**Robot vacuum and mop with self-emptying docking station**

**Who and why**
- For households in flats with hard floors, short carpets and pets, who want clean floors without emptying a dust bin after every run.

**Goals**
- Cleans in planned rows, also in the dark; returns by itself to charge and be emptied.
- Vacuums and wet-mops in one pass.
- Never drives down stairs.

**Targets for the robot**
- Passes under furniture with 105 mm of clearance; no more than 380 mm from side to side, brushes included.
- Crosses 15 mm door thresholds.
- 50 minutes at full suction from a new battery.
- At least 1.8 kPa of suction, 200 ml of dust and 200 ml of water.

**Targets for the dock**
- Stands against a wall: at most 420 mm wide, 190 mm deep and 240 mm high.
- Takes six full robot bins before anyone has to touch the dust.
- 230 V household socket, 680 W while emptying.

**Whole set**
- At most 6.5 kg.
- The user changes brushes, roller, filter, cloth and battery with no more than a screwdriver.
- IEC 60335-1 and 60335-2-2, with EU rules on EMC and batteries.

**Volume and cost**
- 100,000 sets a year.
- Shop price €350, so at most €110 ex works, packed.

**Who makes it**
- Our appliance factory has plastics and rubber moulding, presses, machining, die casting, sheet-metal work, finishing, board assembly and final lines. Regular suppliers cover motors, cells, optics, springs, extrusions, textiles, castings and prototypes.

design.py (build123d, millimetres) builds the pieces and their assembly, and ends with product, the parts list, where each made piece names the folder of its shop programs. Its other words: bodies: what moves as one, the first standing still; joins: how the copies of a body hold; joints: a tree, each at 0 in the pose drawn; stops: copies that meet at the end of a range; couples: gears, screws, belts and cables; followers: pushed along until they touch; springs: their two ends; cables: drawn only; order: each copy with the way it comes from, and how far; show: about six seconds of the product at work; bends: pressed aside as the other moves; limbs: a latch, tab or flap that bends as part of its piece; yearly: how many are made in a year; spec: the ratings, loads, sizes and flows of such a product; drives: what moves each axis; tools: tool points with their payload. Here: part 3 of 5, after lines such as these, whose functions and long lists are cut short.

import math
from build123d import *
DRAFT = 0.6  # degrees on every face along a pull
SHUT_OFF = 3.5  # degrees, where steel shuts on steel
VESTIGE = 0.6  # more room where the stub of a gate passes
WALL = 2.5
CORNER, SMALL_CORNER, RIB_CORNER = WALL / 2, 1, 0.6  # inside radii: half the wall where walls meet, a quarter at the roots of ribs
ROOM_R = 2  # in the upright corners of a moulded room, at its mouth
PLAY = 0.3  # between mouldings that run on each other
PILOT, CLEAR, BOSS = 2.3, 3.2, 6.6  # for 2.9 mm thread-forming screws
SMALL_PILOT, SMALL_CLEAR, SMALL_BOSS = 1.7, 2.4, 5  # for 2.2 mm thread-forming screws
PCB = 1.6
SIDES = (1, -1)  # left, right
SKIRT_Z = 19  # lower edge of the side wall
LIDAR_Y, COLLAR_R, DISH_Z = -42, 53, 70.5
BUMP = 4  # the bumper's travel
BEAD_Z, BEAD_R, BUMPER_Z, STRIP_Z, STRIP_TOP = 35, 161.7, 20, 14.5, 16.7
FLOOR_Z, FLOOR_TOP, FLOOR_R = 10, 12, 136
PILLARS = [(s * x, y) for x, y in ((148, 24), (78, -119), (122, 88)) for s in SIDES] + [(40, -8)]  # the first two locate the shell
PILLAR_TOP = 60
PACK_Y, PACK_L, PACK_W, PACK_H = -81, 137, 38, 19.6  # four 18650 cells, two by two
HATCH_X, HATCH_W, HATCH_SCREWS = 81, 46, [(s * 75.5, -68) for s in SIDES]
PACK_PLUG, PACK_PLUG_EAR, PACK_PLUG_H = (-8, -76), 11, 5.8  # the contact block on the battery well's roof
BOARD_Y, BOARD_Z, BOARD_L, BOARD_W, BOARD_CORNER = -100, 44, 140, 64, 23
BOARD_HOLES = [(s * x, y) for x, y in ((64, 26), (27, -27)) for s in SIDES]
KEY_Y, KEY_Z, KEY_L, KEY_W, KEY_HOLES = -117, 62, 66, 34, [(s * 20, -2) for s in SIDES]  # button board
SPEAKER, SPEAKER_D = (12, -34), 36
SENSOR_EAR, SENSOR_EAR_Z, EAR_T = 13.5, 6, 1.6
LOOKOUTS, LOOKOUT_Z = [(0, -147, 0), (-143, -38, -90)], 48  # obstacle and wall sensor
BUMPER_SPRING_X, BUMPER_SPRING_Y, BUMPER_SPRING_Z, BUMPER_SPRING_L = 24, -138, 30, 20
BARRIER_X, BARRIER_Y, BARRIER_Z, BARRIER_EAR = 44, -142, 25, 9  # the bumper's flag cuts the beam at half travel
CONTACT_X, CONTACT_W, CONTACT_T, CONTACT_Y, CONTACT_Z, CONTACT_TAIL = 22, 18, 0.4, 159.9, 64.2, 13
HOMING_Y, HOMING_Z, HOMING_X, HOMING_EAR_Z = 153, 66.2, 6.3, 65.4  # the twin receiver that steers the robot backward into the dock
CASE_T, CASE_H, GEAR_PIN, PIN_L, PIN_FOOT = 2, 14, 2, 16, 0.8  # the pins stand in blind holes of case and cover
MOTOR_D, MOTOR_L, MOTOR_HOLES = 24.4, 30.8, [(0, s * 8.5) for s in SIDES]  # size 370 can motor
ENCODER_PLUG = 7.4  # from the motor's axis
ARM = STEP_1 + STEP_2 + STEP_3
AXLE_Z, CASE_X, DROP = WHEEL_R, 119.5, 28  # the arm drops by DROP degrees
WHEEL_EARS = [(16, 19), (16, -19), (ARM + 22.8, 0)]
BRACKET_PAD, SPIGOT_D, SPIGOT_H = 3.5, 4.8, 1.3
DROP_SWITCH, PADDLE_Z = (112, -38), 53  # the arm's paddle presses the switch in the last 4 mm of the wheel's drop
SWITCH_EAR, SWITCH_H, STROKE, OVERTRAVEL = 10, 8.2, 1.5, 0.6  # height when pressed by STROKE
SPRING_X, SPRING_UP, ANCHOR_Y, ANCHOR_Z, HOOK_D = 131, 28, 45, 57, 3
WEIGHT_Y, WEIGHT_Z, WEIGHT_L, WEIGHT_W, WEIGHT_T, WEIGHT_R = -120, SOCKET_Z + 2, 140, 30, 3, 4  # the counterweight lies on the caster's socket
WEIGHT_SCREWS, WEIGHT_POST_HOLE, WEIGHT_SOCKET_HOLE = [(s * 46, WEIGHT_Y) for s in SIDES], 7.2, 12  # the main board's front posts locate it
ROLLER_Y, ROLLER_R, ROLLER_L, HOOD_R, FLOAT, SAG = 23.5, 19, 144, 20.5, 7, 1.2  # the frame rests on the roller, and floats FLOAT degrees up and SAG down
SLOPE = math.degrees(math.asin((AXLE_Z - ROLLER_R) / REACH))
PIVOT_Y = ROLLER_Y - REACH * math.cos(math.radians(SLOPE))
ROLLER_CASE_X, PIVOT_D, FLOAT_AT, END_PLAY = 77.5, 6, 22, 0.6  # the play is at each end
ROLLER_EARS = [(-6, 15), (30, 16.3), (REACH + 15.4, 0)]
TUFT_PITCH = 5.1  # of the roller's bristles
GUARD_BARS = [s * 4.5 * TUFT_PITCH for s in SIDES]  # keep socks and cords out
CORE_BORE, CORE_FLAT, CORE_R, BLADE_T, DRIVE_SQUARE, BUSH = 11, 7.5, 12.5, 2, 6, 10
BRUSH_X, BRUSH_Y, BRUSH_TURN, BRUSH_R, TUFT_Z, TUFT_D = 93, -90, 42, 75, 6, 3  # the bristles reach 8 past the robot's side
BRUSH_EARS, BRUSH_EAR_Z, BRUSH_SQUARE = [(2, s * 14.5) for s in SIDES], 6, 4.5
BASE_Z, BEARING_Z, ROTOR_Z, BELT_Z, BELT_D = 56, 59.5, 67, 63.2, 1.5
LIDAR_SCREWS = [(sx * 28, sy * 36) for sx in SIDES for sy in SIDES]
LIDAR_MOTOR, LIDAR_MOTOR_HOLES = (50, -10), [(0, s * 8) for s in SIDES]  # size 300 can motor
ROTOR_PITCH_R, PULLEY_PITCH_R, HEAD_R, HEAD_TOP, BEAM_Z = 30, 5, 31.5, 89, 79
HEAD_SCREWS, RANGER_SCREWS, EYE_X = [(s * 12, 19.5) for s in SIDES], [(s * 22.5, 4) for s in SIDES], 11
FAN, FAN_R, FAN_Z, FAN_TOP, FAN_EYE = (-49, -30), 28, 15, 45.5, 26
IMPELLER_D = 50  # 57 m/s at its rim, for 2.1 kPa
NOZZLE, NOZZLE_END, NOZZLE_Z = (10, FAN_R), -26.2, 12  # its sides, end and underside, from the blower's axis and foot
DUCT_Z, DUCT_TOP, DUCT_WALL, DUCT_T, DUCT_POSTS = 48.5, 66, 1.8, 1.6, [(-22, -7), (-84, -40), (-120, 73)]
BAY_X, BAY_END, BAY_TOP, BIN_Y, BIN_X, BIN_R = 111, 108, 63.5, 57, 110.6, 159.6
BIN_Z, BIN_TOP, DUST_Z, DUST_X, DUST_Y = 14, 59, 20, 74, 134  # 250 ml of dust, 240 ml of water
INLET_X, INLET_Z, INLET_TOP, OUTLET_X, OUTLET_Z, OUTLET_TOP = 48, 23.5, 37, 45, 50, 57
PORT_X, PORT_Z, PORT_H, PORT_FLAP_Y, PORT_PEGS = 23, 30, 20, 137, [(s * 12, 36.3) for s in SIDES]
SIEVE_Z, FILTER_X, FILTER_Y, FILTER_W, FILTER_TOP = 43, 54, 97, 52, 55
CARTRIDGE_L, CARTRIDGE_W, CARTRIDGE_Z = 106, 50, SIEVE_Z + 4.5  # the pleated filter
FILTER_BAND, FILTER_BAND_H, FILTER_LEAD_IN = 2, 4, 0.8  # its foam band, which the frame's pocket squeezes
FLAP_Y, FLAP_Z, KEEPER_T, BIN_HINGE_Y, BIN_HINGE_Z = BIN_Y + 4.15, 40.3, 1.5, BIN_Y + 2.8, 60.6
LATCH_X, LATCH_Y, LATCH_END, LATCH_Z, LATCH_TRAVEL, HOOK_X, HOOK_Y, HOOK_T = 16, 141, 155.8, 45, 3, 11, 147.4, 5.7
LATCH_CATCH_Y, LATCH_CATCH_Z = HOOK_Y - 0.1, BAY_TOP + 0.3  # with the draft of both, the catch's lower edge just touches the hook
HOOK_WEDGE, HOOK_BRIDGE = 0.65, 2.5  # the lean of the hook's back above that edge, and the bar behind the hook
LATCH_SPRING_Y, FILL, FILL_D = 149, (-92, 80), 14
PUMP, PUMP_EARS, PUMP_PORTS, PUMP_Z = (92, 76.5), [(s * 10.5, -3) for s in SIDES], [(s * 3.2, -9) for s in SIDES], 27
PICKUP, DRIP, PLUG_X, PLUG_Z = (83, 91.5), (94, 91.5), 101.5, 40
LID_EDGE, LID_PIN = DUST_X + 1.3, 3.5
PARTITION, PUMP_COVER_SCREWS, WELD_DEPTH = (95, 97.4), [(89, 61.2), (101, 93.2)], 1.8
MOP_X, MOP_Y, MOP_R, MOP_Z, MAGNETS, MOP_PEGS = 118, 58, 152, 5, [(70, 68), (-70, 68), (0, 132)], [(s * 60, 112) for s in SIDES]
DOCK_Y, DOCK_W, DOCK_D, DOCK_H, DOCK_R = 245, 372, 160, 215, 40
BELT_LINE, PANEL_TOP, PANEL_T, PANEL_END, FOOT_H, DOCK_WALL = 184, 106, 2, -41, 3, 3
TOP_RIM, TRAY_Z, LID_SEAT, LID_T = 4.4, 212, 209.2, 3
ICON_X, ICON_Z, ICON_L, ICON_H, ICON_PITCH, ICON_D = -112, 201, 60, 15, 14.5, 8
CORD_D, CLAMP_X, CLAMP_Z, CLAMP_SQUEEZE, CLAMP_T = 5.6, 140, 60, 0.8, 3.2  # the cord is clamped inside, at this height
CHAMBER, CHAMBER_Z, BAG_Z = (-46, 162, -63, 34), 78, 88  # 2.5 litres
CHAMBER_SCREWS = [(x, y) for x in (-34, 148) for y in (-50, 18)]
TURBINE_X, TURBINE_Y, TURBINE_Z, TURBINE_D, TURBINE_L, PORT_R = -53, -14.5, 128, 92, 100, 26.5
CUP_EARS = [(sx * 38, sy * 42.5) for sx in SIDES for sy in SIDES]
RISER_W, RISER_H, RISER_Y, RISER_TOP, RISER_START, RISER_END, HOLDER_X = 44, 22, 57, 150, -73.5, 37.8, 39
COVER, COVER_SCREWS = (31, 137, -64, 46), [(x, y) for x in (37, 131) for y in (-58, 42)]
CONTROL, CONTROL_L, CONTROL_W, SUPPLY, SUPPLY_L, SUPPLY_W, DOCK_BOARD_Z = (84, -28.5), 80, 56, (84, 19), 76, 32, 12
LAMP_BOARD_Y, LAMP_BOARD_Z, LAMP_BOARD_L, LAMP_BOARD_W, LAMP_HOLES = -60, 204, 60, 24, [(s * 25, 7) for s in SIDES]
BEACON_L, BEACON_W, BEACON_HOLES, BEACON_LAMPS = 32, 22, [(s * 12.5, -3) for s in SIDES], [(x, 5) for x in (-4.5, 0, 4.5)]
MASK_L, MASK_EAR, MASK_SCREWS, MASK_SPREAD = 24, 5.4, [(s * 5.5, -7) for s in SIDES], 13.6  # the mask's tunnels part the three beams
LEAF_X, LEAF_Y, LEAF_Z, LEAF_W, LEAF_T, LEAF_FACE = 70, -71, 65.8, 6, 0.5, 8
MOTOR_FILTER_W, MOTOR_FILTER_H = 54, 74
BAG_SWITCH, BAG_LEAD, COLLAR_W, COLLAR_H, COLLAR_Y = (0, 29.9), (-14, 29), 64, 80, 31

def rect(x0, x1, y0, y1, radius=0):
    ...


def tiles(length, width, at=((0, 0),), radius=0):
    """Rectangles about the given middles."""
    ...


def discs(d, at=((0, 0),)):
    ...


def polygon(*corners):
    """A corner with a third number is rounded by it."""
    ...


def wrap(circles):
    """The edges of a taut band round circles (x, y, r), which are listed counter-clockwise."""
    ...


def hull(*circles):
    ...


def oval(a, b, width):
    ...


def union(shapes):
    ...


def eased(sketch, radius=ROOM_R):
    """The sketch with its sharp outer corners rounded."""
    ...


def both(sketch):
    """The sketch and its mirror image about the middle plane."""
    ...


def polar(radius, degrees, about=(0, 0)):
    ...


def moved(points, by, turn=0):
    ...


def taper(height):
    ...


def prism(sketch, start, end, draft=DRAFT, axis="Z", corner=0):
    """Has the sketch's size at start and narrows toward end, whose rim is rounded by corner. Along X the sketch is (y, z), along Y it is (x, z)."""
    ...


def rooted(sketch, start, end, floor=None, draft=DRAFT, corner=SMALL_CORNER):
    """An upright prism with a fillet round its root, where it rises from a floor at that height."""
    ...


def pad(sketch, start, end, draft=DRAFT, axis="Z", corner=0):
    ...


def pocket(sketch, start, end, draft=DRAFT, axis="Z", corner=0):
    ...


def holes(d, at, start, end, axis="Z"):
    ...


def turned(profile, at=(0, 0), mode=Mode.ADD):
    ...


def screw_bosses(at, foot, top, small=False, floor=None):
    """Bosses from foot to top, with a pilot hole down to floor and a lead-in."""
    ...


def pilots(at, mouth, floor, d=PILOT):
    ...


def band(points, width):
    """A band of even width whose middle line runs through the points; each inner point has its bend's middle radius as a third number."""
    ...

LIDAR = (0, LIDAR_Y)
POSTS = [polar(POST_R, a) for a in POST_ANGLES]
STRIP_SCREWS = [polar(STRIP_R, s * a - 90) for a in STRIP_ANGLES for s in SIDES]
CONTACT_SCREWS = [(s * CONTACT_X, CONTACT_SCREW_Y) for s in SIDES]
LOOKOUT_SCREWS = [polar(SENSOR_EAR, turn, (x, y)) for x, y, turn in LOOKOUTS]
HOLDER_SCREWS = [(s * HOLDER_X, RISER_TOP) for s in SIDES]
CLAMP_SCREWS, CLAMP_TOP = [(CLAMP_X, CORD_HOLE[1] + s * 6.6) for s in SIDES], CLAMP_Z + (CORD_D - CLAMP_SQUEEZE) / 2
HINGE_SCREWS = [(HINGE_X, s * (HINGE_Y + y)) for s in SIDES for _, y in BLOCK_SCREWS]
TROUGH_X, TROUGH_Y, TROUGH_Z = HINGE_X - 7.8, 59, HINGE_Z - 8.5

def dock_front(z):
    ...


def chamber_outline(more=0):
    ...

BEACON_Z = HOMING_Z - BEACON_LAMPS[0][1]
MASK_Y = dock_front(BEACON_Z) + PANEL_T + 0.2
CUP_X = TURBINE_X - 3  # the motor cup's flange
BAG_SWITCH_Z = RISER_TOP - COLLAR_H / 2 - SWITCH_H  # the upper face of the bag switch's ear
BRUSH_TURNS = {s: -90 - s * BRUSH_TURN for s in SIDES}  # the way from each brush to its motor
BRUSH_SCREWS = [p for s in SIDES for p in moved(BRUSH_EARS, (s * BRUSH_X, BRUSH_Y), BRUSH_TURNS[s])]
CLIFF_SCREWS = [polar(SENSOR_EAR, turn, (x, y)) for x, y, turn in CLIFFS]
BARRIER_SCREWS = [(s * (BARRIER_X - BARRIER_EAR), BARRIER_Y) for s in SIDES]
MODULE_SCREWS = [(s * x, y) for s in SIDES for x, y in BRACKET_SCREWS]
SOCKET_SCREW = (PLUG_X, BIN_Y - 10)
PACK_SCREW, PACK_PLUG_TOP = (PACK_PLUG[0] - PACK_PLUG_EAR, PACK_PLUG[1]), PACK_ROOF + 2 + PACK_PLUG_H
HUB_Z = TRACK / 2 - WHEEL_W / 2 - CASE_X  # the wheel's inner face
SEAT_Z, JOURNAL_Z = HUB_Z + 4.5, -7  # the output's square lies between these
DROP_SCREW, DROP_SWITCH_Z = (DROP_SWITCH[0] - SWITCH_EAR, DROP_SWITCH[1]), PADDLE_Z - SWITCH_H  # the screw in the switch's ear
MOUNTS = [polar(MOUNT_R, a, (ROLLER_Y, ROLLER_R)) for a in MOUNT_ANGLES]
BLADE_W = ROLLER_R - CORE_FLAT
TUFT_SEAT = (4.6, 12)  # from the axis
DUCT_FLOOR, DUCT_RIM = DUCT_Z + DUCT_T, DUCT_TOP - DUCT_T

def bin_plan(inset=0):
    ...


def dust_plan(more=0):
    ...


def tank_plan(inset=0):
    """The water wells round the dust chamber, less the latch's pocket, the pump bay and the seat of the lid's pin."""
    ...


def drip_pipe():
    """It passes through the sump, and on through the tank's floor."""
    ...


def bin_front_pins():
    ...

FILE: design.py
def port_core():
    """The tunnel from the dust chamber to the dock, with the opening behind its flap."""
    tunnel = prism(tiles(2 * PORT_X, PORT_H, [(0, PORT_Z + 0.2)], 2), BIN_R + 1, PORT_FLAP_Y, DRAFT, "Y") - prism(discs(2.6, PORT_PEGS), PORT_FLAP_Y, PORT_FLAP_Y + 3, 0, "Y")
    return tunnel + prism(rect(-PORT_X + 4, PORT_X - 4, DUST_Z + 2, PORT_Z + 3.4, 2), PORT_FLAP_Y, DUST_Y - 1, 1, "Y")


def finger_notch():
    return prism(rect(-HOOK_X - PLAY, HOOK_X + PLAY, LATCH_END - 2, 200), BIN_TOP, LATCH_Z + 4, SHUT_OFF)


def make_bin():
    with BuildPart() as body:
        floor, roof = DUST_Z - 2, PORT_Z + PORT_H / 2 + 2
        pad(bin_plan(), BIN_TOP, BIN_Z)
        pocket(bin_plan(WALL + 0.4), BIN_Z, floor, corner=CORNER)
        pocket(eased(dust_plan()), BIN_TOP, DUST_Z, corner=CORNER)
        # Water wells and pump bay round the dust chamber; a channel over the tunnel joins the wells
        wells = tank_plan() - rect(-PORT_X - 2, PORT_X + 2, DUST_Y, 170) + (rect(DUST_X + 2.4, BIN_X - WALL, BIN_Y + WALL, PARTITION[0]) - discs(SMALL_BOSS, PUMP_COVER_SCREWS))
        pocket(eased(wells), BIN_TOP, DUST_Z, corner=CORNER)
        pocket(tank_plan() & rect(-PORT_X - 8, PORT_X + 8, DUST_Y, 170), BIN_TOP, roof)
        holes(14, [FILL, (92, 108), (-92, 108)], floor, DUST_Z)
        pilots(PUMP_COVER_SCREWS, BIN_TOP, BIN_TOP - 7, SMALL_PILOT)
        # Pocket of the latch, with the peg of its spring and the notch for a finger
        pocket(rect(-LATCH_X - PLAY, LATCH_X + PLAY, LATCH_Y - PLAY, 170) & bin_plan(WALL), BIN_TOP, roof)
        pad(discs(4.2, [(0, LATCH_SPRING_Y)]), roof, roof + 2.5, 5)
        add(finger_notch(), mode=Mode.SUBTRACT)
        # Ribs under the filter frame, and two that are slotted for the inlet flap
        pad(both(rect(DUST_X - 4, DUST_X + 1, 70, 71.6) + rect(DUST_X - 4, DUST_X + 1, 108, 109.6) + rect(40, 41.6, DUST_Y - 4, DUST_Y + 1)), DUST_Z, SIEVE_Z)
        pad(both(rect(INLET_X + 3, INLET_X + 6, BIN_Y + 1, FLAP_Y + 5)), DUST_Z, SIEVE_Z - KEEPER_T)
        pocket(both(rect(INLET_X + 2, INLET_X + 7, FLAP_Y - 1.15, FLAP_Y + 1.15)), SIEVE_Z, FLAP_Z - 1.1, 0)
        # Pump bosses, pick-up pipe and drip pipe
        screw_bosses(moved(PUMP_EARS, PUMP), DUST_Z, PUMP_Z, small=True)
        pad(discs(4, [PICKUP, DRIP]), DUST_Z, DUST_Z + 5)
        pad(discs(4, [PICKUP]), floor, BIN_Z + 1.2, 0)
        add(drip_pipe())
        holes(2, [PICKUP, DRIP], FLOOR_TOP, DUST_Z + 5)
        add([bin_front_pins(), port_core()], mode=Mode.SUBTRACT)
    return body.part


def make_tank_floor():
    with BuildPart() as floor:
        pad(rect(-BIN_X + 0.4, BIN_X - 0.4, BIN_Y, 170) & discs(2 * BIN_R - 0.9), FLOOR_TOP, BIN_Z, 0)
        # Shear-welded seams: a tongue inside the tank's wall, and a collar round the drip pipe
        pad(bin_plan(WALL + 0.4) - bin_plan(WALL + 1.6), BIN_Z, BIN_Z + WELD_DEPTH)
        pad(discs(8, [DRIP]), BIN_Z, BIN_Z + WELD_DEPTH)
        add(drip_pipe(), mode=Mode.SUBTRACT)
        pad(discs(11, MAGNETS) + discs(8, MOP_PEGS), BIN_Z, BIN_Z + 2.6, 0)
        holes(8.1, MAGNETS, FLOOR_TOP, FLOOR_TOP + 3)
        holes(4.3, MOP_PEGS, FLOOR_TOP, FLOOR_TOP + 3)
    return floor.part


def lug_core(side):
    """The steel that forms the seat of a lid's pin, with the leaning heel by which it shuts beside the lug."""
    across = lambda x0, x1, half: rect(side * x0, side * x1, BIN_HINGE_Y - half, BIN_HINGE_Y + half)
    return [prism(across(LID_EDGE, LID_EDGE + LID_PIN, 1.55), BIN_TOP, BIN_HINGE_Z + 1.55, 0), prism(across(LID_EDGE - 1.5, LID_EDGE + 0.5, 1.75), BIN_TOP, BIN_HINGE_Z + 1.55, SHUT_OFF)]


def lid_lug(side):
    """Closes over one of the lid's pins."""
    pad(rect(side * LID_EDGE, side * (LID_EDGE + LID_PIN + 2), BIN_Y, BIN_HINGE_Y + 3.4), BIN_TOP + 2, BAY_TOP - 0.4, 0)
    add(lug_core(side)[0], mode=Mode.SUBTRACT)


def make_tank_cover():
    with BuildPart() as cover:
        x, back = HOOK_X + PLAY, HOOK_Y + PLAY / 2
        guide, finger = rect(-x, x, HOOK_Y - HOOK_T - PLAY / 2, back), rect(-x, x, back + HOOK_BRIDGE, 170)  # the slot keeps the latch's hook upright
        openings = [dust_plan(LID_EDGE - DUST_X), rect(-LID_EDGE, 170, 0, PARTITION[0] + 0.8), guide, finger, discs(FILL_D, [FILL])]
        relief = rect(-5, 5, DUST_Y, DUST_Y + LID_EDGE - DUST_X + VESTIGE)  # for the gate of the bin's lid
        pad(bin_plan() - openings - relief, BIN_TOP, BIN_TOP + 2, 0)
        # Shear-welded tongue, unbroken round the water
        pad(tank_plan() - tank_plan(1.1), BIN_TOP, BIN_TOP - WELD_DEPTH)
        lid_lug(-1)
    return cover.part


def make_pump_cover():  # it unscrews to free the pump, its hoses and the bin's lid
    with BuildPart() as cover:
        pad(rect(LID_EDGE, BIN_X, BIN_Y, PARTITION[0] + 0.6) - discs(SMALL_CLEAR, PUMP_COVER_SCREWS), BIN_TOP, BIN_TOP + 2, 0)
        lid_lug(1)
    return cover.part


BIN_LID_OPEN = 192  # it swings right over, onto the gasket


def make_bin_lid():
    with BuildPart() as lid:
        x, axis = DUST_X + 1, [(BIN_HINGE_Y, BIN_HINGE_Z)]
        pad(dust_plan(1) & rect(-100, 100, BIN_HINGE_Y, 170), BIN_TOP, BIN_TOP + 2, 0)
        pad(discs(3.2, axis), -x, x, 0, "X")
        pad(discs(2.8, axis), -x - LID_PIN, x + LID_PIN, 0, "X")
        pad(tiles(36, 1.8, [(0, DUST_Y - 6)], 0.8), BIN_TOP + 2, BAY_TOP - 0.4, 0)  # grip for a fingernail
        pad(both(tiles(1.4, FILTER_W - 4, [(FILTER_X - 2, FILTER_Y)])), BIN_TOP, FILTER_TOP + 0.05)  # ribs on the filter
    return lid.part


def make_inlet_flap():
    with BuildPart() as flap:
        x = INLET_X + 2.7
        pad(rect(-x, x, -18, 0, 0.5), 0, 1.2, 0)
        pad(discs(2, [(0, 0)]), -x - 2.6, x + 2.6, 0, "X")
    return flap.part


def make_flap_keeper():  # closes the slots over the inlet flap's pins
    with BuildPart() as keeper:
        pad(rect(-INLET_X - 7, INLET_X + 7, BIN_Y + WALL + taper(BIN_TOP - SIEVE_Z + KEEPER_T), FLAP_Y + 5, 1), 0, KEEPER_T, 0)
    return keeper.part


def make_port_flap():  # glued along its top, it bends outward when the dock sucks
    with BuildPart() as flap:
        pad(rect(-PORT_X + 1.4, PORT_X - 1.4, DUST_Z + 0.9, PORT_Z + 9.4, 1.5) - discs(2.8, PORT_PEGS), 0, 1, 0)
    return flap.part


def make_filter_frame():
    with BuildPart() as frame:
        top = SIEVE_Z + 2
        pad(eased(dust_plan(-0.45)), SIEVE_Z, top, 0)
        add(rooted(tiles(2 * FILTER_X + 3.6, FILTER_W + 3.6, [(0, FILTER_Y)], 2.5), top, top + 5))
        pad(both(rect(FILTER_X + 1, DUST_X - 5, FILTER_Y - 0.9, FILTER_Y + 0.9)), top, BIN_TOP - 1.5)  # two tabs to lift it out by
        pocket(tiles(2 * FILTER_X + 0.5, FILTER_W + 0.5, [(0, FILTER_Y)], 1), top + 5, top)
        pocket(tiles(2 * FILTER_X + 0.5 + 2 * FILTER_LEAD_IN, FILTER_W + 0.5 + 2 * FILTER_LEAD_IN, [(0, FILTER_Y)], 1 + FILTER_LEAD_IN), top + 5, top + 4, 45)
        pocket(tiles(32, FILTER_W - 7, [(k * 35, FILTER_Y) for k in (-1, 0, 1)], 2), SIEVE_Z, top, 0)
    return frame.part


def make_bin_seal():  # one round the filter frame, and one under the lid, which it also keeps shut
    with BuildPart() as seal:
        squeeze = 0.85
        pad(eased(dust_plan(squeeze), ROOM_R + squeeze) - dust_plan(-2.55), 0, 4, 0)
    return seal.part


def filter_layer(thickness):
    with BuildPart() as layer:
        pad(tiles(2 * FILTER_X, FILTER_W, radius=1), 0, thickness, 0)
    return layer.part


def make_filter_mesh():
    return filter_layer(0.5)


def make_filter_sponge():
    return filter_layer(2)


def make_bin_gasket():  # round the outlet
    with BuildPart() as gasket:
        pad(rect(-OUTLET_X - 3, OUTLET_X + 3, OUTLET_Z - 3, BIN_TOP, 2) - rect(-OUTLET_X + 0.5, OUTLET_X - 0.5, OUTLET_Z + 0.2, OUTLET_TOP - 1, 2), 0, 3.2, 0)
    return gasket.part


def make_bin_latch():
    with BuildPart() as latch:
        top, hook_top = LATCH_Z + 7, BAY_TOP + LATCH_TRAVEL - 0.5
        pad(rect(-LATCH_X + 0.2, LATCH_X - 0.2, LATCH_Y, LATCH_END, 1), LATCH_Z, top)
        pocket(rect(-LATCH_X + 2, LATCH_X - 2, LATCH_Y + 1.8, LATCH_END - 1.8, 0.5), LATCH_Z, top - 2)
        pad(rect(-HOOK_X, HOOK_X, LATCH_END - 1.8, LATCH_END - 0.1), top, top + 2.5)  # the finger that presses it pulls the bin by this lip
        front, tip = HOOK_Y - HOOK_T, HOOK_Y - HOOK_WEDGE
        pad(rect(-LATCH_X + 0.6, LATCH_X - 0.6, front - 0.1, HOOK_Y + 0.1), top, BIN_TOP)
        pad(rect(-HOOK_X, HOOK_X, front, HOOK_Y), BIN_TOP, hook_top)
        pocket(rect(2 - HOOK_X, HOOK_X - 2, front + 1.6, HOOK_Y - 1.6), top - 2, BIN_TOP - 1, 1)
        pocket(polygon((front, hook_top - 3), (tip - 0.3, hook_top), (front, hook_top)), -HOOK_X, HOOK_X, 0, "X")  # lead-in of 32 degrees
        pocket(polygon((HOOK_Y, LATCH_CATCH_Z - 0.2), (HOOK_Y, hook_top), (tip, hook_top)), -HOOK_X, HOOK_X, 0, "X")  # self-locking wedge of 15 degrees: rising, it takes up the play at the catch
    return latch.part


def make_fill_plug():
    with BuildPart() as plug:
        r = FILL_D / 2
        turned([(0, 0), (r - 1.8, 0), (r - 1.6, -4.5), (r - 0.4, -4.5), (r + 0.3, -3), (r + 0.3, 0), (r + 3, 0), (r + 3, 1.5), (0, 1.5)])
        pad(oval((0, 0), (0, r + 8), 8), 0, 1.5, 0)
        holes(0.8, [(0, 0)], 0, 1.5)  # lets air in as the pump draws
    return plug.part


def mop_plan(more=0):
    return rect(-MOP_X - more, MOP_X + more, MOP_Y - more, 170) & discs(2 * (MOP_R + more))


DRIPS = [(x, DRIP[1]) for x in (-84, -28, 28, 84)]
TAPES = [(0, 70), (0, 118)]

def make_mop_plate():
    with BuildPart() as plate:
        top = MOP_Z + 2
        pad(mop_plan(), MOP_Z, top + 2.4)
        pocket(mop_plan(-1.8), top + 2.4, top, 0)
        # Trough that leads the water to four outlets
        pad(oval((-DRIP[0], DRIP[1]), DRIP, 8), top, FLOOR_TOP - 0.2)
        pocket(oval((-DRIP[0], DRIP[1]), DRIP, 5), FLOOR_TOP - 0.2, top)
        holes(1.6, DRIPS, MOP_Z, top)
        # Cups of the magnets, and pegs that take the drag
        pad(discs(11.2, MAGNETS), top, FLOOR_TOP)
        holes(8.1, MAGNETS, FLOOR_TOP, FLOOR_TOP - 3)
        pocket(discs(7, MAGNETS), MOP_Z, top + 0.2, 0)
        pad(discs(4.2, MOP_PEGS), top, FLOOR_TOP + 2.6, 1)
    return plate.part


def make_mop_cloth():
    with BuildPart() as cloth:
        plan = mop_plan(1)
        pad(plan.face().fillet_2d(8, plan.vertices()), 0, MOP_Z, 0)  # the hook tapes press 1 mm into it, and so onto the floor
    return cloth.part


# ---------------------------------------------------------------- Dock: inside
RISER_PATH = [(RISER_START, PORT_Z), (RISER_Y, PORT_Z, 32), (RISER_Y, RISER_TOP, 16), (RISER_END, RISER_TOP)]


def duct_passage(wider=0, depth=RISER_W / 2, corner=CORNER):
    """It runs out past both ends of the duct."""
    (y0, z0), *bends, (y1, z1) = RISER_PATH
    return prism(band([(y0 - 5, z0), *bends, (y1 - 5, z1)], RISER_H + wider), 0, depth, corner=corner)


def duct_core(way):
    """The steel in the passage of a half, with a heel outside each end, whose sides lean to shut on the other half."""
    heels = tiles(12, RISER_H + 2.3, [(RISER_START - 4, PORT_Z), (RISER_END - 4, RISER_TOP)])
    return duct_passage(0, way * RISER_W / 2) + prism(heels, 0, way * RISER_W / 2, SHUT_OFF)


def duct_rebate():
    """Takes the other half's tongue."""
    return duct_passage(2.3, -1.1, 0)


def duct_half_body():
    """A half of the duct, lying on its joint face: x is the dock's y, and y its height."""
    with BuildPart() as half:
        pad(band(RISER_PATH, RISER_H + 4.4), 0, RISER_W / 2 + 2)
        fillet(half.edges().group_by(Axis.Z)[-1].filter_by(lambda edge: abs(edge.length - RISER_H - 4) > 0.5 or edge.geom_type != GeomType.LINE), CORNER + 2)
        add(duct_passage(), mode=Mode.SUBTRACT)
        # Slotted ear, which lies on the bag chamber's pad
        pad(rect(RISER_END - 0.13, RISER_END + 2.67, RISER_TOP - 7, RISER_TOP + 7), RISER_W / 2 + 0.6, HOLDER_X + 5)
        pocket(rect(RISER_END - 1, RISER_END + 4, RISER_TOP - 1.6, RISER_TOP + 1.6), HOLDER_X + 5, HOLDER_X - 1.7)
    return half.part


def make_left_duct_half():
    with BuildPart() as half:
        add(duct_half_body())
        pad(band(RISER_PATH, RISER_H + 2.2), 0, -1, 0)  # welding tongue
        add(duct_passage(0, -1, 0), mode=Mode.SUBTRACT)
    return half.part


def make_right_duct_half():
    with BuildPart() as half:
        add(duct_half_body().mirror(Plane.XY))
        add(duct_rebate(), mode=Mode.SUBTRACT)
    return half.part


def make_duct_gasket():
    with BuildPart() as gasket:
        pad(tiles(RISER_W + 8, RISER_H + 8, radius=4) - tiles(RISER_W, RISER_H, radius=2), 0, 3, 0)
    return gasket.part


MOUTH_Y = DOCK_Y + dock_front(PORT_Z)


def robot_back():
    """The robot's back, 0.7 short of where it stands; it drives on until the lip stops it."""
    return prism(discs(2 * BIN_R - 1.4, [(0, MOUTH_Y)]), -60, 60, 0, "Y")


def make_mouth_seal():  # a flared lip, soft enough for the robot's wheels to press; z points to the robot
    with BuildPart() as seal:
        pad(tiles(RISER_W + 12, RISER_H + 9.4, radius=7), 12, 0, 15)
        pocket(tiles(RISER_W + 10, RISER_H + 7.4, radius=6), 12, 1.5, 15)
        add(robot_back(), mode=Mode.SUBTRACT)
        pad(tiles(RISER_W + 0.2, RISER_H + 0.2, radius=3), 0, -12, 1)
        pocket(tiles(RISER_W - 3.4, RISER_H - 4, radius=2), -12, 2, DRAFT)
    return seal.part


LEAF_NOSE = CONTACT_Y + CONTACT_T + LEAF_T / 2 - DOCK_Y
LEAF_BEND, LEAF_ROOT, LEAF_LEAN = 3.5 * LEAF_T, LEAF_X - 6, 4  # free, the leaf leans twice as far and presses with 1 N
LEAF_PATH = [(LEAF_X + 4, LEAF_Y + LEAF_T / 2), (LEAF_ROOT, LEAF_Y + LEAF_T / 2, LEAF_BEND),
             (CONTACT_X + LEAF_FACE / 2, LEAF_Y + LEAF_T / 2 - (LEAF_ROOT - CONTACT_X - LEAF_FACE / 2) * math.tan(math.radians(LEAF_LEAN)), LEAF_BEND),
             (CONTACT_X + LEAF_FACE / 2, LEAF_NOSE, LEAF_BEND), (CONTACT_X - LEAF_FACE / 2, LEAF_NOSE, LEAF_BEND), (CONTACT_X - LEAF_FACE / 2, LEAF_NOSE + 8)]


def make_contact_leaf():
    with BuildPart() as leaf:
        pad(band(LEAF_PATH, LEAF_T), -LEAF_W / 2, LEAF_W / 2, 0)
        holes(SMALL_CLEAR, [(LEAF_X, 0)], LEAF_Y - 1, LEAF_Y + 1, "Y")
    return leaf.part


def make_beacon_mask():
    with BuildPart() as mask:
        lamp_x, y = BEACON_LAMPS[2]
        loft_to = lambda front, back, high, corner=0.75: Solid.make_loft([(Pos(0, 0, z) * rect(*x, y - h, y + h, corner)).wire() for z, x, h in ((0, front, high + taper(MASK_L)), (MASK_L, back, high))], ruled=True)
        add(loft_to((-MASK_SPREAD - 1.5, MASK_SPREAD + 1.5), (-lamp_x - 3.4, lamp_x + 3.4), 3.9, 2.25))
        # Flange, and the bosses of the board
        pad(rect(-BEACON_L / 2, BEACON_L / 2, -10.5, y - 4.4, 2) + rect(-12, 12, 0, y - 3) - discs(SMALL_CLEAR, MASK_SCREWS), MASK_EAR, MASK_EAR + EAR_T, 0)
        screw_bosses(BEACON_HOLES, MASK_EAR + EAR_T, MASK_L, small=True, floor=MASK_L - 7)
        pocket(discs(2.6, BEACON_HOLES), MASK_EAR, MASK_L - 8.4)
        tunnels = [loft_to((-1.4, 1.4), (-1.15, 1.15), 2.4)] + [loft_to((s * 2.5, s * MASK_SPREAD), (s * 2.75, s * (lamp_x + 1.9)), 2.4) for s in SIDES]
        add(tunnels, mode=Mode.SUBTRACT)
    return mask.part


def make_bag_holder():  # z points from the chamber's back wall into it
    with BuildPart() as holder:
        half, low = COLLAR_W / 2 + 0.4, -COLLAR_H / 2 - 0.2
        pad(rect(-half - 2, half + 2, low - 2, 30, 1.5), 0.8, 5.6)
        pocket(rect(-half, half, low, 40), 0.8, 3.6, 0)
        pocket(rect(-RISER_W / 2 - 4, RISER_W / 2 + 4, -RISER_H / 2 - 5, 40, 4), 3.6, 5.6, 0)
        pocket(rect(-9, 16, low - 3, low + 2), 0, 5.6, 0)  # room for the bag switch
        ears = [(s * HOLDER_X, 0) for s in SIDES]
        pad(both(rect(half + 0.5, HOLDER_X, -3, 3)), 3.6, 5.6, 0)
        screw_bosses(ears, 7, 0)
    return holder.part


CUP_STEP, CUP_L = 34, TURBINE_L - 1  # from the flange
CUP_NECK_R = 39


def make_motor_cup():  # z points away from the bag chamber
    with BuildPart() as cup:
        mouth = TURBINE_D / 2 + 2.6
        turned([(mouth, 0), (mouth + 2.4, 0), (mouth + 2, CUP_STEP + 2.4), (CUP_NECK_R + 2.4, CUP_STEP + 8), (CUP_NECK_R + 1.6, CUP_L + 2.4, 3), (0, CUP_L + 2.4), (0, CUP_L), (14.8, CUP_L), (14.9, CUP_L - 9), (16.8, CUP_L - 9), (17, CUP_L),
                (CUP_NECK_R - 0.8, CUP_L), (CUP_NECK_R, CUP_STEP + 6.6), (mouth - 0.4, CUP_STEP + 1)])
        pad(union(oval((x * 0.85, y * 0.85), (x, y), 10) for x, y in CUP_EARS) - discs(2 * mouth + 1) - discs(CLEAR, CUP_EARS), 0, 3, 0)
        holes(13, [polar(27, a) for a in range(0, 360, 45)], CUP_L, CUP_L + 2.4)
    return cup.part


def make_front_motor_mount():  # seals the turbine's mouth against the chamber, and covers its steel face
    with BuildPart() as ring:
        r, wall = TURBINE_D / 2, TURBINE_X - CHAMBER[0] + WALL - 1.6
        turned([(27, wall), (32, wall), (33, -2.4), (r + 2.2, -2.4), (r + 2.6, 3), (r + 2.5, 12), (r - 0.85, 12), (r - 1, 0), (16.6, 0), (16.6, -1.4), (26.8, -1.6)])
    return ring.part


def make_rear_motor_mount():
    with BuildPart() as mount:
        turned([(12.05, -8), (14.9, -8), (14.75, 6.3), (6, 6.3), (6.1, 0), (12, 0)])
    return mount.part


def make_cord_clamp():
    with BuildPart() as bar:
        pad(oval(*CLAMP_SCREWS, 7.6), 0, CLAMP_T)
        holes(CLEAR, CLAMP_SCREWS, 0, CLAMP_T)
    return bar.part


def make_motor_filter():  # it stands in the bag chamber, keeps the bag off the port, and pulls out for washing
    with BuildPart() as foam:
        pad(tiles(MOTOR_FILTER_W, MOTOR_FILTER_H, radius=2), 0, 5, 0)
    return foam.part


def make_exhaust_foam():
    with BuildPart() as foam:
        pad(tiles(78, 96, radius=4), 0, 10, 0)
    return foam.part


def make_lid_gasket():
    with BuildPart() as gasket:
        pad(chamber_outline(5) - chamber_outline(0.5), 0, 4, 0)
    return gasket.part


def corner_holes(length, width):
    return [(sx * (length / 2 - 4), sy * (width / 2 - 4)) for sx in SIDES for sy in SIDES]


DOCK_BOARD_SCREWS = moved(corner_holes(CONTROL_L, CONTROL_W), CONTROL) + moved(corner_holes(SUPPLY_L, SUPPLY_W), SUPPLY)


def make_bottom_cover():
    with BuildPart() as cover:
        x0, x1, y0, y1 = COVER
        pad(rect(x0 + PLAY, x1 - PLAY, y0 + PLAY, y1 - PLAY, 3.7) - discs(CLEAR, COVER_SCREWS), FOOT_H, FOOT_H + WALL, 0)
        screw_bosses(DOCK_BOARD_SCREWS, FOOT_H + WALL, DOCK_BOARD_Z, small=True)
    return cover.part


# ---------------------------------------------------------------- Boards, bare
MAIN_BOARD = [(-BOARD_L / 2, BOARD_W / 2), (BOARD_L / 2, BOARD_W / 2), (BOARD_L / 2, BOARD_CORNER - BOARD_W / 2), (BOARD_L / 2 - BOARD_CORNER, -BOARD_W / 2), (BOARD_CORNER - BOARD_L / 2, -BOARD_W / 2), (-BOARD_L / 2, BOARD_CORNER - BOARD_W / 2)]


# Sockets: x, y, kind and turn. VH, PH and SH are JST's series. Unturned, pin 1 lies toward -x and an "edge" socket opens toward -y; the others open upward
MAIN_SOCKETS = {
    **{f"{hand} {name}": (s * x, y, kind, turn) for s, hand in ((1, "left"), (-1, "right"))
       for name, x, y, kind, turn in (("wheel", 64, 11, "PH", 90), ("brush", 64, -3.5, "PH", 90), ("drop switch", 55, 12, "SH", 90), ("cliff", 55, 4, "SH", 90), ("bumper", 43, -BOARD_W / 2, "SH edge", 0))},
    "left rear cliff": (BOARD_L / 2, 21, "SH edge", 90), "right rear cliff": (-BOARD_L / 2, 21, "SH edge", -90),
    "pump": (54, 23, "SH", 90), "blower": (-54, 24, "PH", 90), "front cliff": (-35.5, -BOARD_W / 2, "SH edge", 0), "charge": (-35, -16, "PH", 0), "shell": (-19, KEY_Y - BOARD_Y, "SH", 90),
    **{name: (x, BOARD_W / 2, kind, 180) for name, x, kind in (("battery", PACK_PLUG[0], "VH edge"), ("speaker", 20, "SH edge"), ("roller", 35, "PH edge"))},
}
KEY_SOCKETS = {
    "shell": (KEY_L / 2, 0, "SH edge", 90), "front sensor": (-9, -KEY_W / 2, "SH edge", 0),
    **{name: (x, KEY_W / 2, "SH edge", 180) for name, x in (("wall sensor", -22), ("homing", -12), ("lidar", 10), ("lidar motor", 18))},
}
CONTROL_SOCKETS = {
    "mains": (25, 17, "VH", 0), "motor": (25, -17, "VH", 0), "supply": (-24, 22, "PH", 0), "contacts": (-24, -22, "PH", 180), "bag switch": (-33, 10, "SH", 90), "lamps": (-33, 1, "SH", 90), "beacon": (-33, -9, "SH", -90),
}
LAMP_SOCKET, BEACON_SOCKET = (0, 7, "SH", 0), (0, -BEACON_W / 2, "SH edge", 0)
SOCKET_H = {"PH": 6, "SH": 4.3, "VH": 10.9, "VH edge": 4.6, "PH edge": 2.4, "SH edge": 1.5}  # where the cable leaves
PH_PITCH, VH_PITCH, VH_DEPTH = 2, 3.96, 8  # the wires of the large plug reach so far in
SHELL_LOOM = ["+3V3", "GND", "KEY", "LAMP", "AHEAD", "BEACON", "WALL", "L_HOME", "R_HOME", "INDEX", "RANGE", "GND", "SCAN", "SPIN_LOW"]  # between the main board and the button board


def bare_board(outline, at, hole):
    with BuildPart() as board:
        pad(outline - discs(hole, at), 0, PCB, 0)
    return board.part


def make_main_board():
    return bare_board(polygon(*MAIN_BOARD), BOARD_HOLES, CLEAR)


def make_button_board():
    return bare_board(tiles(KEY_L, KEY_W), KEY_HOLES, SMALL_CLEAR)


def make_control_board():
    return bare_board(tiles(CONTROL_L, CONTROL_W), corner_holes(CONTROL_L, CONTROL_W), SMALL_CLEAR)


def make_lamp_board():
    return bare_board(tiles(LAMP_BOARD_L, LAMP_BOARD_W), LAMP_HOLES, SMALL_CLEAR)


def make_beacon_board():
    return bare_board(tiles(BEACON_L, BEACON_W), BEACON_HOLES, SMALL_CLEAR)


WHEEL_SPRING = dict(wire=0.8, outer=7, active_coils=62, free_length=60, fitted_length=round(ANCHOR_Y + ARM - HOOK_D - 0.5, 1), ends="hooks")
BUMPER_SPRING = dict(wire=0.5, outer=6, active_coils=14, free_length=25, fitted_length=BUMPER_SPRING_L + 0.2, ends="closed")  # the pair trips at 3.7 N
LATCH_SPRING = dict(wire=0.5, outer=6, active_coils=4, free_length=12, fitted_length=LATCH_Z + 5 - (PORT_Z + PORT_H / 2 + 2), ends="closed")


def coil(wire, outer, fitted_length, **_):
    with BuildPart() as spring:
        pad(discs(outer) - discs(outer - 2 * wire), 0, fitted_length, 0)
    return spring.part


def make_wheel_spring():
    return coil(**WHEEL_SPRING)


def make_bumper_spring():
    return coil(**BUMPER_SPRING)


def make_latch_spring():
    return coil(**LATCH_SPRING)


# ---------------------------------------------------------------- Bought parts
def rod(*steps):
    """A round part from (diameter, from, to) steps."""
    with BuildPart() as part:
        for d, start, end in steps:
            pad(discs(d), start, end, 0)
    return part.part


def make_screw(d, length, head, high, point=True):
    """A pan head screw with a cross recess; thread-forming ones are pointed."""
    with BuildPart() as screw:
        tip = [(d / 2, 0.8 * d - length), (0.1 * d, -length)] if point else [(d / 2, 0.3 - length), (d / 2 - 0.3, -length)]
        turned([(0, high), (head / 3, high), (head / 2, high / 2), (head / 2, 0), (d / 2, 0), *tip, (0, -length)])
        pocket(tiles(d, d / 4) + tiles(d / 4, d), high, high / 3, 0)
    return screw.part


def make_pin(d, length):
    with BuildPart() as pin:
        turned([(0, 0), (d / 2 - 0.2, 0), (d / 2, 0.2), (d / 2, length - 0.2), (d / 2 - 0.2, length), (0, length)])
    return pin.part


def make_ring(bore, outside, width):
    with BuildPart() as ring:
        pad(discs(outside) - discs(bore), 0, width, 0)
    return ring.part


def make_o_ring(bore, cord):
    with BuildPart() as ring:
        Torus((bore + cord) / 2, cord / 2)
    return ring.part


def make_motor_can(d, length, boss, at, thread, encoder=False):
    """The shaft points along +z from the face at z = 0."""
    with BuildPart() as can:
        turned([(1.05, 1.5), (boss / 2, 1.5), (boss / 2, 0), (d / 2, 0, 0.6), (d / 2, -length), (1.05, -length), (1.05, 1.5 - length), (d / 2 - 3.4, 1.5 - length), (d / 2 - 3.4, -3), (1.05, -3)])
        holes(thread, at, 0, -2.8)
        if encoder:
            pad(discs(d - 1) - discs(4), -length, -length - 1.2, 0)
            pad(tiles(3.4, 14, [(ENCODER_PLUG, 0)]), -length - 1.2, -length - 5, 0)
    return can.part


def make_armature(d, length, shaft, encoder=False):
    return rod((2, -length - 4 * encoder, shaft), (d - 7.6, 2 - length, -3.5), *[(9, -length - 4.4, -length - 1.8)] * encoder)


def make_brush_gearmotor():
    with BuildPart() as unit:
        pad(hull((0, 0, 11), (12, 0, 13)), 0, 14, 0)
        pad(discs(MOTOR_D, [(12, 0)]), 14, 38, 0)
        pad(union(oval((2, 0), ear, 6.4) for ear in BRUSH_EARS) - discs(SMALL_CLEAR, BRUSH_EARS), BRUSH_EAR_Z, BRUSH_EAR_Z + EAR_T, 0)
        add(rod((6.1, 0, 3), (18.4, 2, 6.2)), mode=Mode.SUBTRACT)
    return unit.part


def make_brush_shaft():
    with BuildPart() as shaft:
        add(rod((6, -1.8, 3), (18, 2.1, 6.1)))
        pad(tiles(BRUSH_SQUARE, BRUSH_SQUARE, radius=0.6), -1.8, 11 - SKIRT_Z, 0)
        holes(2, [(0, 0)], 11 - SKIRT_Z, -1.5)
    return shaft.part


def make_tuft():
    with BuildPart() as tuft:
        pad(discs(TUFT_D, [(0, TUFT_Z)]), TUFT_SEAT[0], TUFT_SEAT[1] + 3, 0, "X")
        for fan in (-2, -1, 0, 1, 2):
            add(Solid.make_loft([Wire.make_circle(r, Plane.YZ.offset(x).shift_origin((x, y, z))) for r, x, y, z in ((0.5, TUFT_SEAT[1] + 2, fan * 0.45, TUFT_Z + fan % 2 * 0.5), (0.45, BRUSH_R, fan * 2.4, 0.6))]))
    return tuft.part


def make_bristle_strip():
    with BuildPart() as strip:
        places = [(k - 13.5) * TUFT_PITCH for k in range(28)]
        tufts = tiles(3.6, BLADE_W, [(x, BLADE_W / 2) for x in places if x not in GUARD_BARS])
        pad(rect(-ROLLER_L / 2, ROLLER_L / 2, 0, 5) + tufts, -BLADE_T / 2, BLADE_T / 2, 0)
    return strip.part


def make_blower_housing():
    with BuildPart() as housing:
        high = FAN_TOP - FAN_Z
        pad(discs(2 * FAN_R), 0, high, 0)
        pad(rect(NOZZLE_END, 0, *NOZZLE), NOZZLE_Z, high, 0)
        pocket(discs(2 * FAN_R - 3) + rect(NOZZLE_END, 0, NOZZLE[0] + 1.5, NOZZLE[1] - 1.5), NOZZLE_Z + 1.5, high - 1.5, 0)
        add(rod((FAN_EYE - 2, high - 2, high), (3.1, 3, 13.5), (22.4, 4, 11.2)), mode=Mode.SUBTRACT)
    return housing.part


def impeller(d, eye, low, high, blades):
    """Two discs with backswept blades between them; the eye is in the upper one."""
    pad(discs(d), low, low + 1, 0)
    pad(discs(d) - discs(eye), high - 1, high, 0)
    pad(union(Rot(0, 0, k * 360 / blades) * oval((eye / 2 + 1, 0), polar(d / 2 - 1, -40), 1) for k in range(blades)), low + 1, high - 1, 0)


def make_blower_rotor():
    with BuildPart() as rotor:
        add(rod((3, 3.1, 16), (22, 4.1, 11.1)))
        impeller(IMPELLER_D, FAN_EYE - 2, 15, FAN_TOP - FAN_Z - 2.5, 9)
    return rotor.part


def make_turbine_housing():
    """The mouth is at z = 0, and the air leaves round the motor."""
    with BuildPart() as housing:
        r, end = TURBINE_D / 2, TURBINE_L - 3
        turned([(17, 0), (r, 0, 2), (r, 30, 2), (35, 30), (35, 78), (12, 86), (12, end), (0, end), (0, end - 2), (4.05, end - 2), (4.05, 76), (20, 76), (20, 32), (4.05, 32), (4.05, 22), (r - 1, 22), (r - 1, 1), (17, 1)])
        holes(7, [polar(39.5, a) for a in range(0, 360, 30)], 22, 30)
    return housing.part


def make_turbine_rotor():
    with BuildPart() as rotor:
        add(rod((8, 14, TURBINE_L - 5.1), (39, 32.2, 66), (22, 66, 75.8)))
        with BuildPart(mode=Mode.PRIVATE) as wheel:
            impeller(80, 34, -15, -3, 9)
        add(wheel.part.mirror(Plane.XY))
    return rotor.part


def make_battery():
    with BuildPart() as pack:
        pad(tiles(PACK_W, PACK_H, [(0, PACK_H / 2)], PACK_H / 2 - 0.3), -PACK_L / 2, PACK_L / 2, 0, "X")  # 18650 cells in shrink sleeve
    return pack.part


def make_battery_socket():
    """Three spring pins, which reach through the well's roof to the pack's pads."""
    with BuildPart() as socket:
        pad(tiles(14, 7), -PACK_PLUG_H, 0, 0)
        pad(oval((-PACK_PLUG_EAR, 0), (0, 0), 5.4) - discs(SMALL_CLEAR, [(-PACK_PLUG_EAR, 0)]), -EAR_T, 0, 0)
        pad(discs(2, [(x, 0) for x in (-4, 0, 4)]), -PACK_PLUG_H, FLOOR_TOP + PACK_H - PACK_PLUG_TOP, 0)
    return socket.part


def make_sensor(looks):
    """An infrared pair in a housing with a screw ear; it looks along -Z or -Y."""
    with BuildPart() as sensor:
        pad(tiles(18, 8, radius=1), 0, 9, 0)
        pad(oval((6, 0), (SENSOR_EAR, 0), 5.6) - discs(SMALL_CLEAR, [(SENSOR_EAR, 0)]), SENSOR_EAR_Z, SENSOR_EAR_Z + EAR_T, 0)
        pad(discs(4, [(s * 4, 4.5 * (looks == "Y")) for s in SIDES]), *((-4, -5.2) if looks == "Y" else (0, -1.2)), 0, looks)
    return sensor.part


def make_homing_receiver():
    """Two infrared receivers on one carrier; the boss between them parts their views."""
    with BuildPart() as receiver:
        pad(both(tiles(6.4, 5.6, [(HOMING_X, -0.2)])), HOMING_Z - 2.2, HOMING_Z + 2.2, 0)
        pad(tiles(2 * HOMING_X, 5.6, [(0, -0.2)]) - discs(SMALL_CLEAR), HOMING_EAR_Z, HOMING_EAR_Z + EAR_T, 0)
        pad(discs(3.4, [(s * HOMING_X, HOMING_Z) for s in SIDES]), 2.6, 3.6, 0, "Y")
    return receiver.part


def make_light_barrier():
    with BuildPart() as barrier:
        pad(tiles(10, 6) + oval((0, 0), (BARRIER_EAR, 0), 5) - discs(SMALL_CLEAR, [(BARRIER_EAR, 0)]), 0, EAR_T, 0)
        pad(both(rect(1.8, 5, -3, 3)), EAR_T, 10, 0)
    return barrier.part


def make_switch_case():
    """A long-stroke subminiature switch on a carrier; its screw bears on z = 0, and its plunger points down."""
    with BuildPart() as case:
        pad(tiles(12.8, 5.8), -7, 0, 0)
        pad(tiles(12.8, 5.8) + oval((0, 0), (SWITCH_EAR, 0), 5.4) - discs(SMALL_CLEAR, [(SWITCH_EAR, 0)]), 0, EAR_T, 0)
        add(rod((2.5, -7, -4), (3.7, -4.3 - STROKE, OVERTRAVEL - 3.5)), mode=Mode.SUBTRACT)
    return case.part


def make_switch_plunger():
    return rod((2.4, -SWITCH_H, -4.3), (3.6, -4.3, -3.5))


def make_speaker():
    with BuildPart() as speaker:
        turned([(0, 2), (15, 0), (SPEAKER_D / 2, 0), (SPEAKER_D / 2, 2.5), (9, 4), (9, 7), (0, 7)])
    return speaker.part


def make_ranger():
    """The laser and the line camera, on one carrier."""
    with BuildPart() as ranger:
        pad(rect(-18, 18, -16, 10, 2), 0, 11, 0)
        pad(oval(*RANGER_SCREWS, 6) - discs(SMALL_CLEAR, RANGER_SCREWS), 0, EAR_T, 0)
        pad(discs(8, [(s * EYE_X, BEAM_Z - ROTOR_Z - 6.4) for s in SIDES]), -16, -24, 0, "Y")
    return ranger.part


def make_belt():
    path = wrap([(0, 0, ROTOR_PITCH_R), (*LIDAR_MOTOR, PULLEY_PITCH_R)])
    with BuildPart() as belt:
        with BuildSketch(Plane(path @ 0, z_dir=path % 0)):
            Circle(BELT_D / 2)
        sweep(path=path)
    return belt.part


def make_pump():
    with BuildPart() as pump:
        pad(tiles(13, 24, radius=3), -6, 8, 0)
        pad(oval(*PUMP_EARS, 5.6) - discs(SMALL_CLEAR, PUMP_EARS), 0, EAR_T, 0)
        pad(discs(3, PUMP_PORTS), 8, 12, 0)
    return pump.part


def make_pump_pads():
    with BuildPart() as pads:
        pad(tiles(9.8, 4.8), 0, 3, 0, "Y")
        pad(tiles(13, 8), -1, 0, 0, "Y")
    return pads.part


def make_pump_socket():
    with BuildPart() as socket:
        pad(rect(-4.8, 4.8, 3.4, 7.6), 0, 7, 0)
        pad(oval((0, 0), (0, 5), 6) - discs(SMALL_CLEAR), 0, EAR_T, 0)
        pad(discs(1.8, [(s * 2.5, 4) for s in SIDES]), 7.6, BIN_Y - 0.8 - SOCKET_SCREW[1], 0, "Y")
    return socket.part


def make_pleated_filter():
    with BuildPart() as cartridge:
        high = FILTER_TOP - CARTRIDGE_Z
        pad(tiles(CARTRIDGE_L, CARTRIDGE_W, radius=1) - tiles(2 * FILTER_X - 7, FILTER_W - 4), 0, high, 0)
        folds = [((k - 14) * (FILTER_X - 3) / 14, 0.4 + k % 2 * (high - 1.6)) for k in range(29)]
        pad(polygon(*folds, *((x, z + 0.8) for x, z in reversed(folds))), 0.5 - CARTRIDGE_W / 2, CARTRIDGE_W / 2 - 0.5, 0, "Y")
    return cartridge.part


def make_filter_band():  # seals the cartridge in its frame
    with BuildPart() as seal:
        pad(tiles(CARTRIDGE_L + 2 * FILTER_BAND, CARTRIDGE_W + 2 * FILTER_BAND, radius=FILTER_BAND) - tiles(CARTRIDGE_L, CARTRIDGE_W, radius=1), 0, FILTER_BAND_H, 0)
    return seal.part


def make_hook_tape():
    with BuildPart() as tape:
        pad(tiles(150, 16), 0, 1, 0)
    return tape.part


def make_dust_bag():
    with BuildPart() as bag:
        x0, x1, y0, _ = CHAMBER
        plan, neck = lambda less: rect(x0 + 6 + less, x1 - 4 - less, y0 + 3 + less, 24 - less, 10 - less), lambda more: tiles(RISER_W + more, RISER_H + more, [(0, RISER_TOP)], 3)
        pad(plan(0), BAG_Z, LID_SEAT - 3, 0)
        pad(neck(4), 23, COLLAR_Y, 0, "Y")
        pad(tiles(COLLAR_W, COLLAR_H, [(0, RISER_TOP)], 2), COLLAR_Y - 1.2, COLLAR_Y + 1.4, 0, "Y")
        pad(neck(4), COLLAR_Y, CHAMBER_BACK + 0.3, 0, "Y")  # the collar's soft ring, pressed on the chamber's wall
        pocket(plan(0.8), BAG_Z + 0.8, LID_SEAT - 3.8, 0)
        pocket(neck(0), 22, CHAMBER[3], 0, "Y")
    return bag.part


def make_power_supply():
    with BuildPart() as supply:
        pad(tiles(SUPPLY_L, SUPPLY_W) - discs(SMALL_CLEAR, corner_holes(SUPPLY_L, SUPPLY_W)), 0, PCB, 0)
        pad(tiles(20, 20) + discs(13, [(-20, 4)]) + discs(9, [(19, 5), (19, -6)]), PCB, 19, 0)
        pad(both(tiles(6, 10, [(SUPPLY_L / 2 - 4, 0)])), PCB, 10, 0)
    return supply.part


def make_cord_grip():
    with BuildPart() as grip:
        turned([(2.8, DOCK_WALL + 2), (5, DOCK_WALL + 2), (5.95, DOCK_WALL + 0.05), (5.45, DOCK_WALL + 0.05), (5.45, 0), (7.5, 0), (7.5, -2), (4.5, -3), (4, -8), (2.8, -8)])
    return grip.part


def make_plug():
    with BuildPart() as plug:
        turned([(0, 0), (5, 0), (6, 12), (PLUG_R, 24), (PLUG_R, 42), (0, 42)])
        pad(discs(4.8, [(s * 9.5, 0) for s in SIDES]), 42, 61, 0)  # CEE 7/17
    return plug.part


def make_foot():
    with BuildPart() as foot:
        turned([(0, 0), (7, 0), (5.9, -FOOT_H), (0, -FOOT_H)])
    return foot.part


# ---------------------------------------------------------------- Places
UP, DOWN, LEFT, RIGHT, BACK, FRONT = (0, 0, 1), (0, 0, -1), (1, 0, 0), (-1, 0, 0), (0, 1, 0), (0, -1, 0)
HAND = {1: "left", -1: "right"}


def at(point, z=0, turn=0):
    return Location((*point, z), turn)


def facing(point, way, x_dir=None):
    return Plane(point, x_dir=x_dir or (BACK if way[0] else LEFT), z_dir=way).location


DOCK = at((0, DOCK_Y))
TURRET = at(LIDAR)
BUMPER = at((0, -BUMP))
ARMS = {s: facing((s * CASE_X, -ARM, AXLE_Z), (s, 0, 0)) for s in SIDES}
ROLLER_BOX = facing((ROLLER_CASE_X, PIVOT_Y, AXLE_Z), LEFT) * Rot(0, 0, -SLOPE)
ROLLER = facing((0, ROLLER_Y, ROLLER_R), LEFT) * Rot(0, 0, 30)
TURBINE = DOCK * facing((TURBINE_X, TURBINE_Y, TURBINE_Z), RIGHT)
BEACON = DOCK * facing((0, MASK_Y + MASK_L + PCB, BEACON_Z), FRONT)
BRUSHES = {s: at((s * BRUSH_X, BRUSH_Y), 0, 45 + 45 * s) for s in SIDES}
BRUSH_DRIVES = [at((s * BRUSH_X, BRUSH_Y), SKIRT_Z, BRUSH_TURNS[s]) for s in SIDES]
SWITCHES = [place * Rot(180, 0, 0) for place in (*(at((s * DROP_SWITCH[0], DROP_SWITCH[1]), DROP_SWITCH_Z, 90 + 90 * s) for s in SIDES), DOCK * at(BAG_SWITCH, BAG_SWITCH_Z))]
BLADES = [ROLLER * Rot(0, 0, turn) * facing((CORE_FLAT, 0, 0), BACK, UP) for turn in range(0, 360, 60)]
CHAMBER_BACK = CHAMBER[3] - taper(LID_SEAT - RISER_TOP)
ICON_FACE = dock_front(ICON_Z)
SPRING_Z = AXLE_Z + SPRING_UP
CORD_PLUG, PLUG_R = (102, DOCK_D / 2 + 26), 18.3


def heads(points, level, way=UP, frame=Location()):
    """Screws whose heads bear at that level and look that way."""
    spot = lambda a, b: (level, a, b) if way[0] else (a, level, b) if way[1] else (a, b, level)
    return [frame * facing(spot(*p), way) for p in points]


SCREWS = {
    "Screw 2.9x9.5": {
        "shell": heads(PILLARS, PILLAR_TOP - 2, DOWN),
        "brackets": heads(MODULE_SCREWS, AXLE_Z + BRACKET_PAD),
        "left wheel": heads([(ARM, 0)], SEAT_Z - 2, DOWN, ARMS[1]),
        "right wheel": heads([(ARM, 0)], SEAT_Z - 2, DOWN, ARMS[-1]),
        "main board": heads(moved(BOARD_HOLES, (0, BOARD_Y)), BOARD_Z + PCB),
        "duct": heads(DUCT_POSTS, DUCT_FLOOR),
        "battery": heads(HATCH_SCREWS, FLOOR_Z, DOWN),
        "chamber": heads(CHAMBER_SCREWS, CHAMBER_Z - 2, DOWN, DOCK),
        "cup": heads(moved(CUP_EARS, (TURBINE_Y, TURBINE_Z)), CUP_X - 3, RIGHT, DOCK),
        "bottom cover": heads(COVER_SCREWS, FOOT_H, DOWN, DOCK),
        "cord clamp": heads(CLAMP_SCREWS, CLAMP_TOP + CLAMP_T, UP, DOCK),
        "counterweight": heads(WEIGHT_SCREWS, WEIGHT_Z + WEIGHT_T),
    },
    "Screw 2.9x13": {"holder": heads(HOLDER_SCREWS, RISER_END + 2.5, BACK, DOCK)},

    "Screw 2.2x6.5": {
        "left case": heads(WHEEL_EARS, CASE_H + CASE_T, UP, ARMS[1]),
        "right case": heads(WHEEL_EARS, CASE_H + CASE_T, UP, ARMS[-1]),
        "roller case": heads(ROLLER_EARS, CASE_H + CASE_T, UP, ROLLER_BOX),
        "roller mount": heads(MOUNTS, ROLLER_CASE_X + CASE_T, LEFT),
        "strip": heads(STRIP_SCREWS, BUMPER_Z - 2, DOWN, BUMPER),
        "floor units": heads(BRUSH_SCREWS + CLIFF_SCREWS, SKIRT_Z + SENSOR_EAR_Z + EAR_T) + heads(BARRIER_SCREWS, BARRIER_Z + EAR_T) + heads([SOCKET_SCREW], PLUG_Z - 4 + EAR_T) + heads([PACK_SCREW], PACK_PLUG_TOP),
        "drop switches": heads([(s * DROP_SCREW[0], DROP_SCREW[1]) for s in SIDES], DROP_SWITCH_Z),
        "cap": heads(POSTS, DISH_Z - 2, DOWN, TURRET),
        "lidar": heads(LIDAR_SCREWS, BASE_Z, DOWN, TURRET),
        "ranger": heads(RANGER_SCREWS, ROTOR_Z + 6.4 + EAR_T, UP, TURRET),
        "head": heads(HEAD_SCREWS, ROTOR_Z, DOWN, TURRET),
        "button board": heads(moved(KEY_HOLES, (0, KEY_Y)), KEY_Z, DOWN),
        "lookouts": heads(LOOKOUT_SCREWS, LOOKOUT_Z + SENSOR_EAR_Z, DOWN) + heads([(0, HOMING_Y)], HOMING_EAR_Z, DOWN),
        "contacts": heads(CONTACT_SCREWS, CONTACT_Z, DOWN),
        "pump": heads(moved(PUMP_EARS, PUMP), PUMP_Z + EAR_T),
        "pump cover": heads(PUMP_COVER_SCREWS, BIN_TOP + 2),
        "hinge": heads(HINGE_SCREWS, TROUGH_Z - 2, DOWN, DOCK),
        "lamp board": heads(moved(LAMP_HOLES, (ICON_X, LAMP_BOARD_Y)), LAMP_BOARD_Z - PCB, DOWN, DOCK),
        "mask": heads(moved(MASK_SCREWS, (0, BEACON_Z)), MASK_Y + MASK_EAR + EAR_T, BACK, DOCK),
        "beacon": heads(BEACON_HOLES, 0, DOWN, BEACON),
        "bag switch": heads([(BAG_SWITCH[0] + SWITCH_EAR, BAG_SWITCH[1])], BAG_SWITCH_Z, UP, DOCK),
        "dock boards": heads(DOCK_BOARD_SCREWS, DOCK_BOARD_Z + PCB, UP, DOCK),
        "leaves": heads([(s * LEAF_X, LEAF_Z) for s in SIDES], LEAF_Y + LEAF_T, BACK, DOCK),
    },
    # Machine screws carry a thread-locking patch; the motors' faces take 2 mm of thread
    "Screw M3x4": {name: heads(MOTOR_HOLES, CASE_T, UP, frame) for name, frame in (("left motor", ARMS[1]), ("right motor", ARMS[-1]), ("roller motor", ROLLER_BOX))},
    "Screw M2x4": {"lidar motor": heads(moved(LIDAR_MOTOR_HOLES, LIDAR_MOTOR), BASE_Z + 2, UP, TURRET)},
    "Screw M2x8": {f"{HAND[s]} brush": heads([(0, 0)], 9, DOWN, BRUSHES[s]) for s in SIDES},
}


def screwed(piece, shape):
    return [place * shape for places in SCREWS[piece].values() for place in places]


def copies(places, shape):
    return [place * shape for place in places]


if __name__ == "__main__":
    gearboxes, arms = [*ARMS.values(), ROLLER_BOX], list(ARMS.values())
    wheels = [arm * at((ARM, 0), HUB_Z) for arm in arms]
    lidar_motor = TURRET * at(LIDAR_MOTOR, BASE_Z)
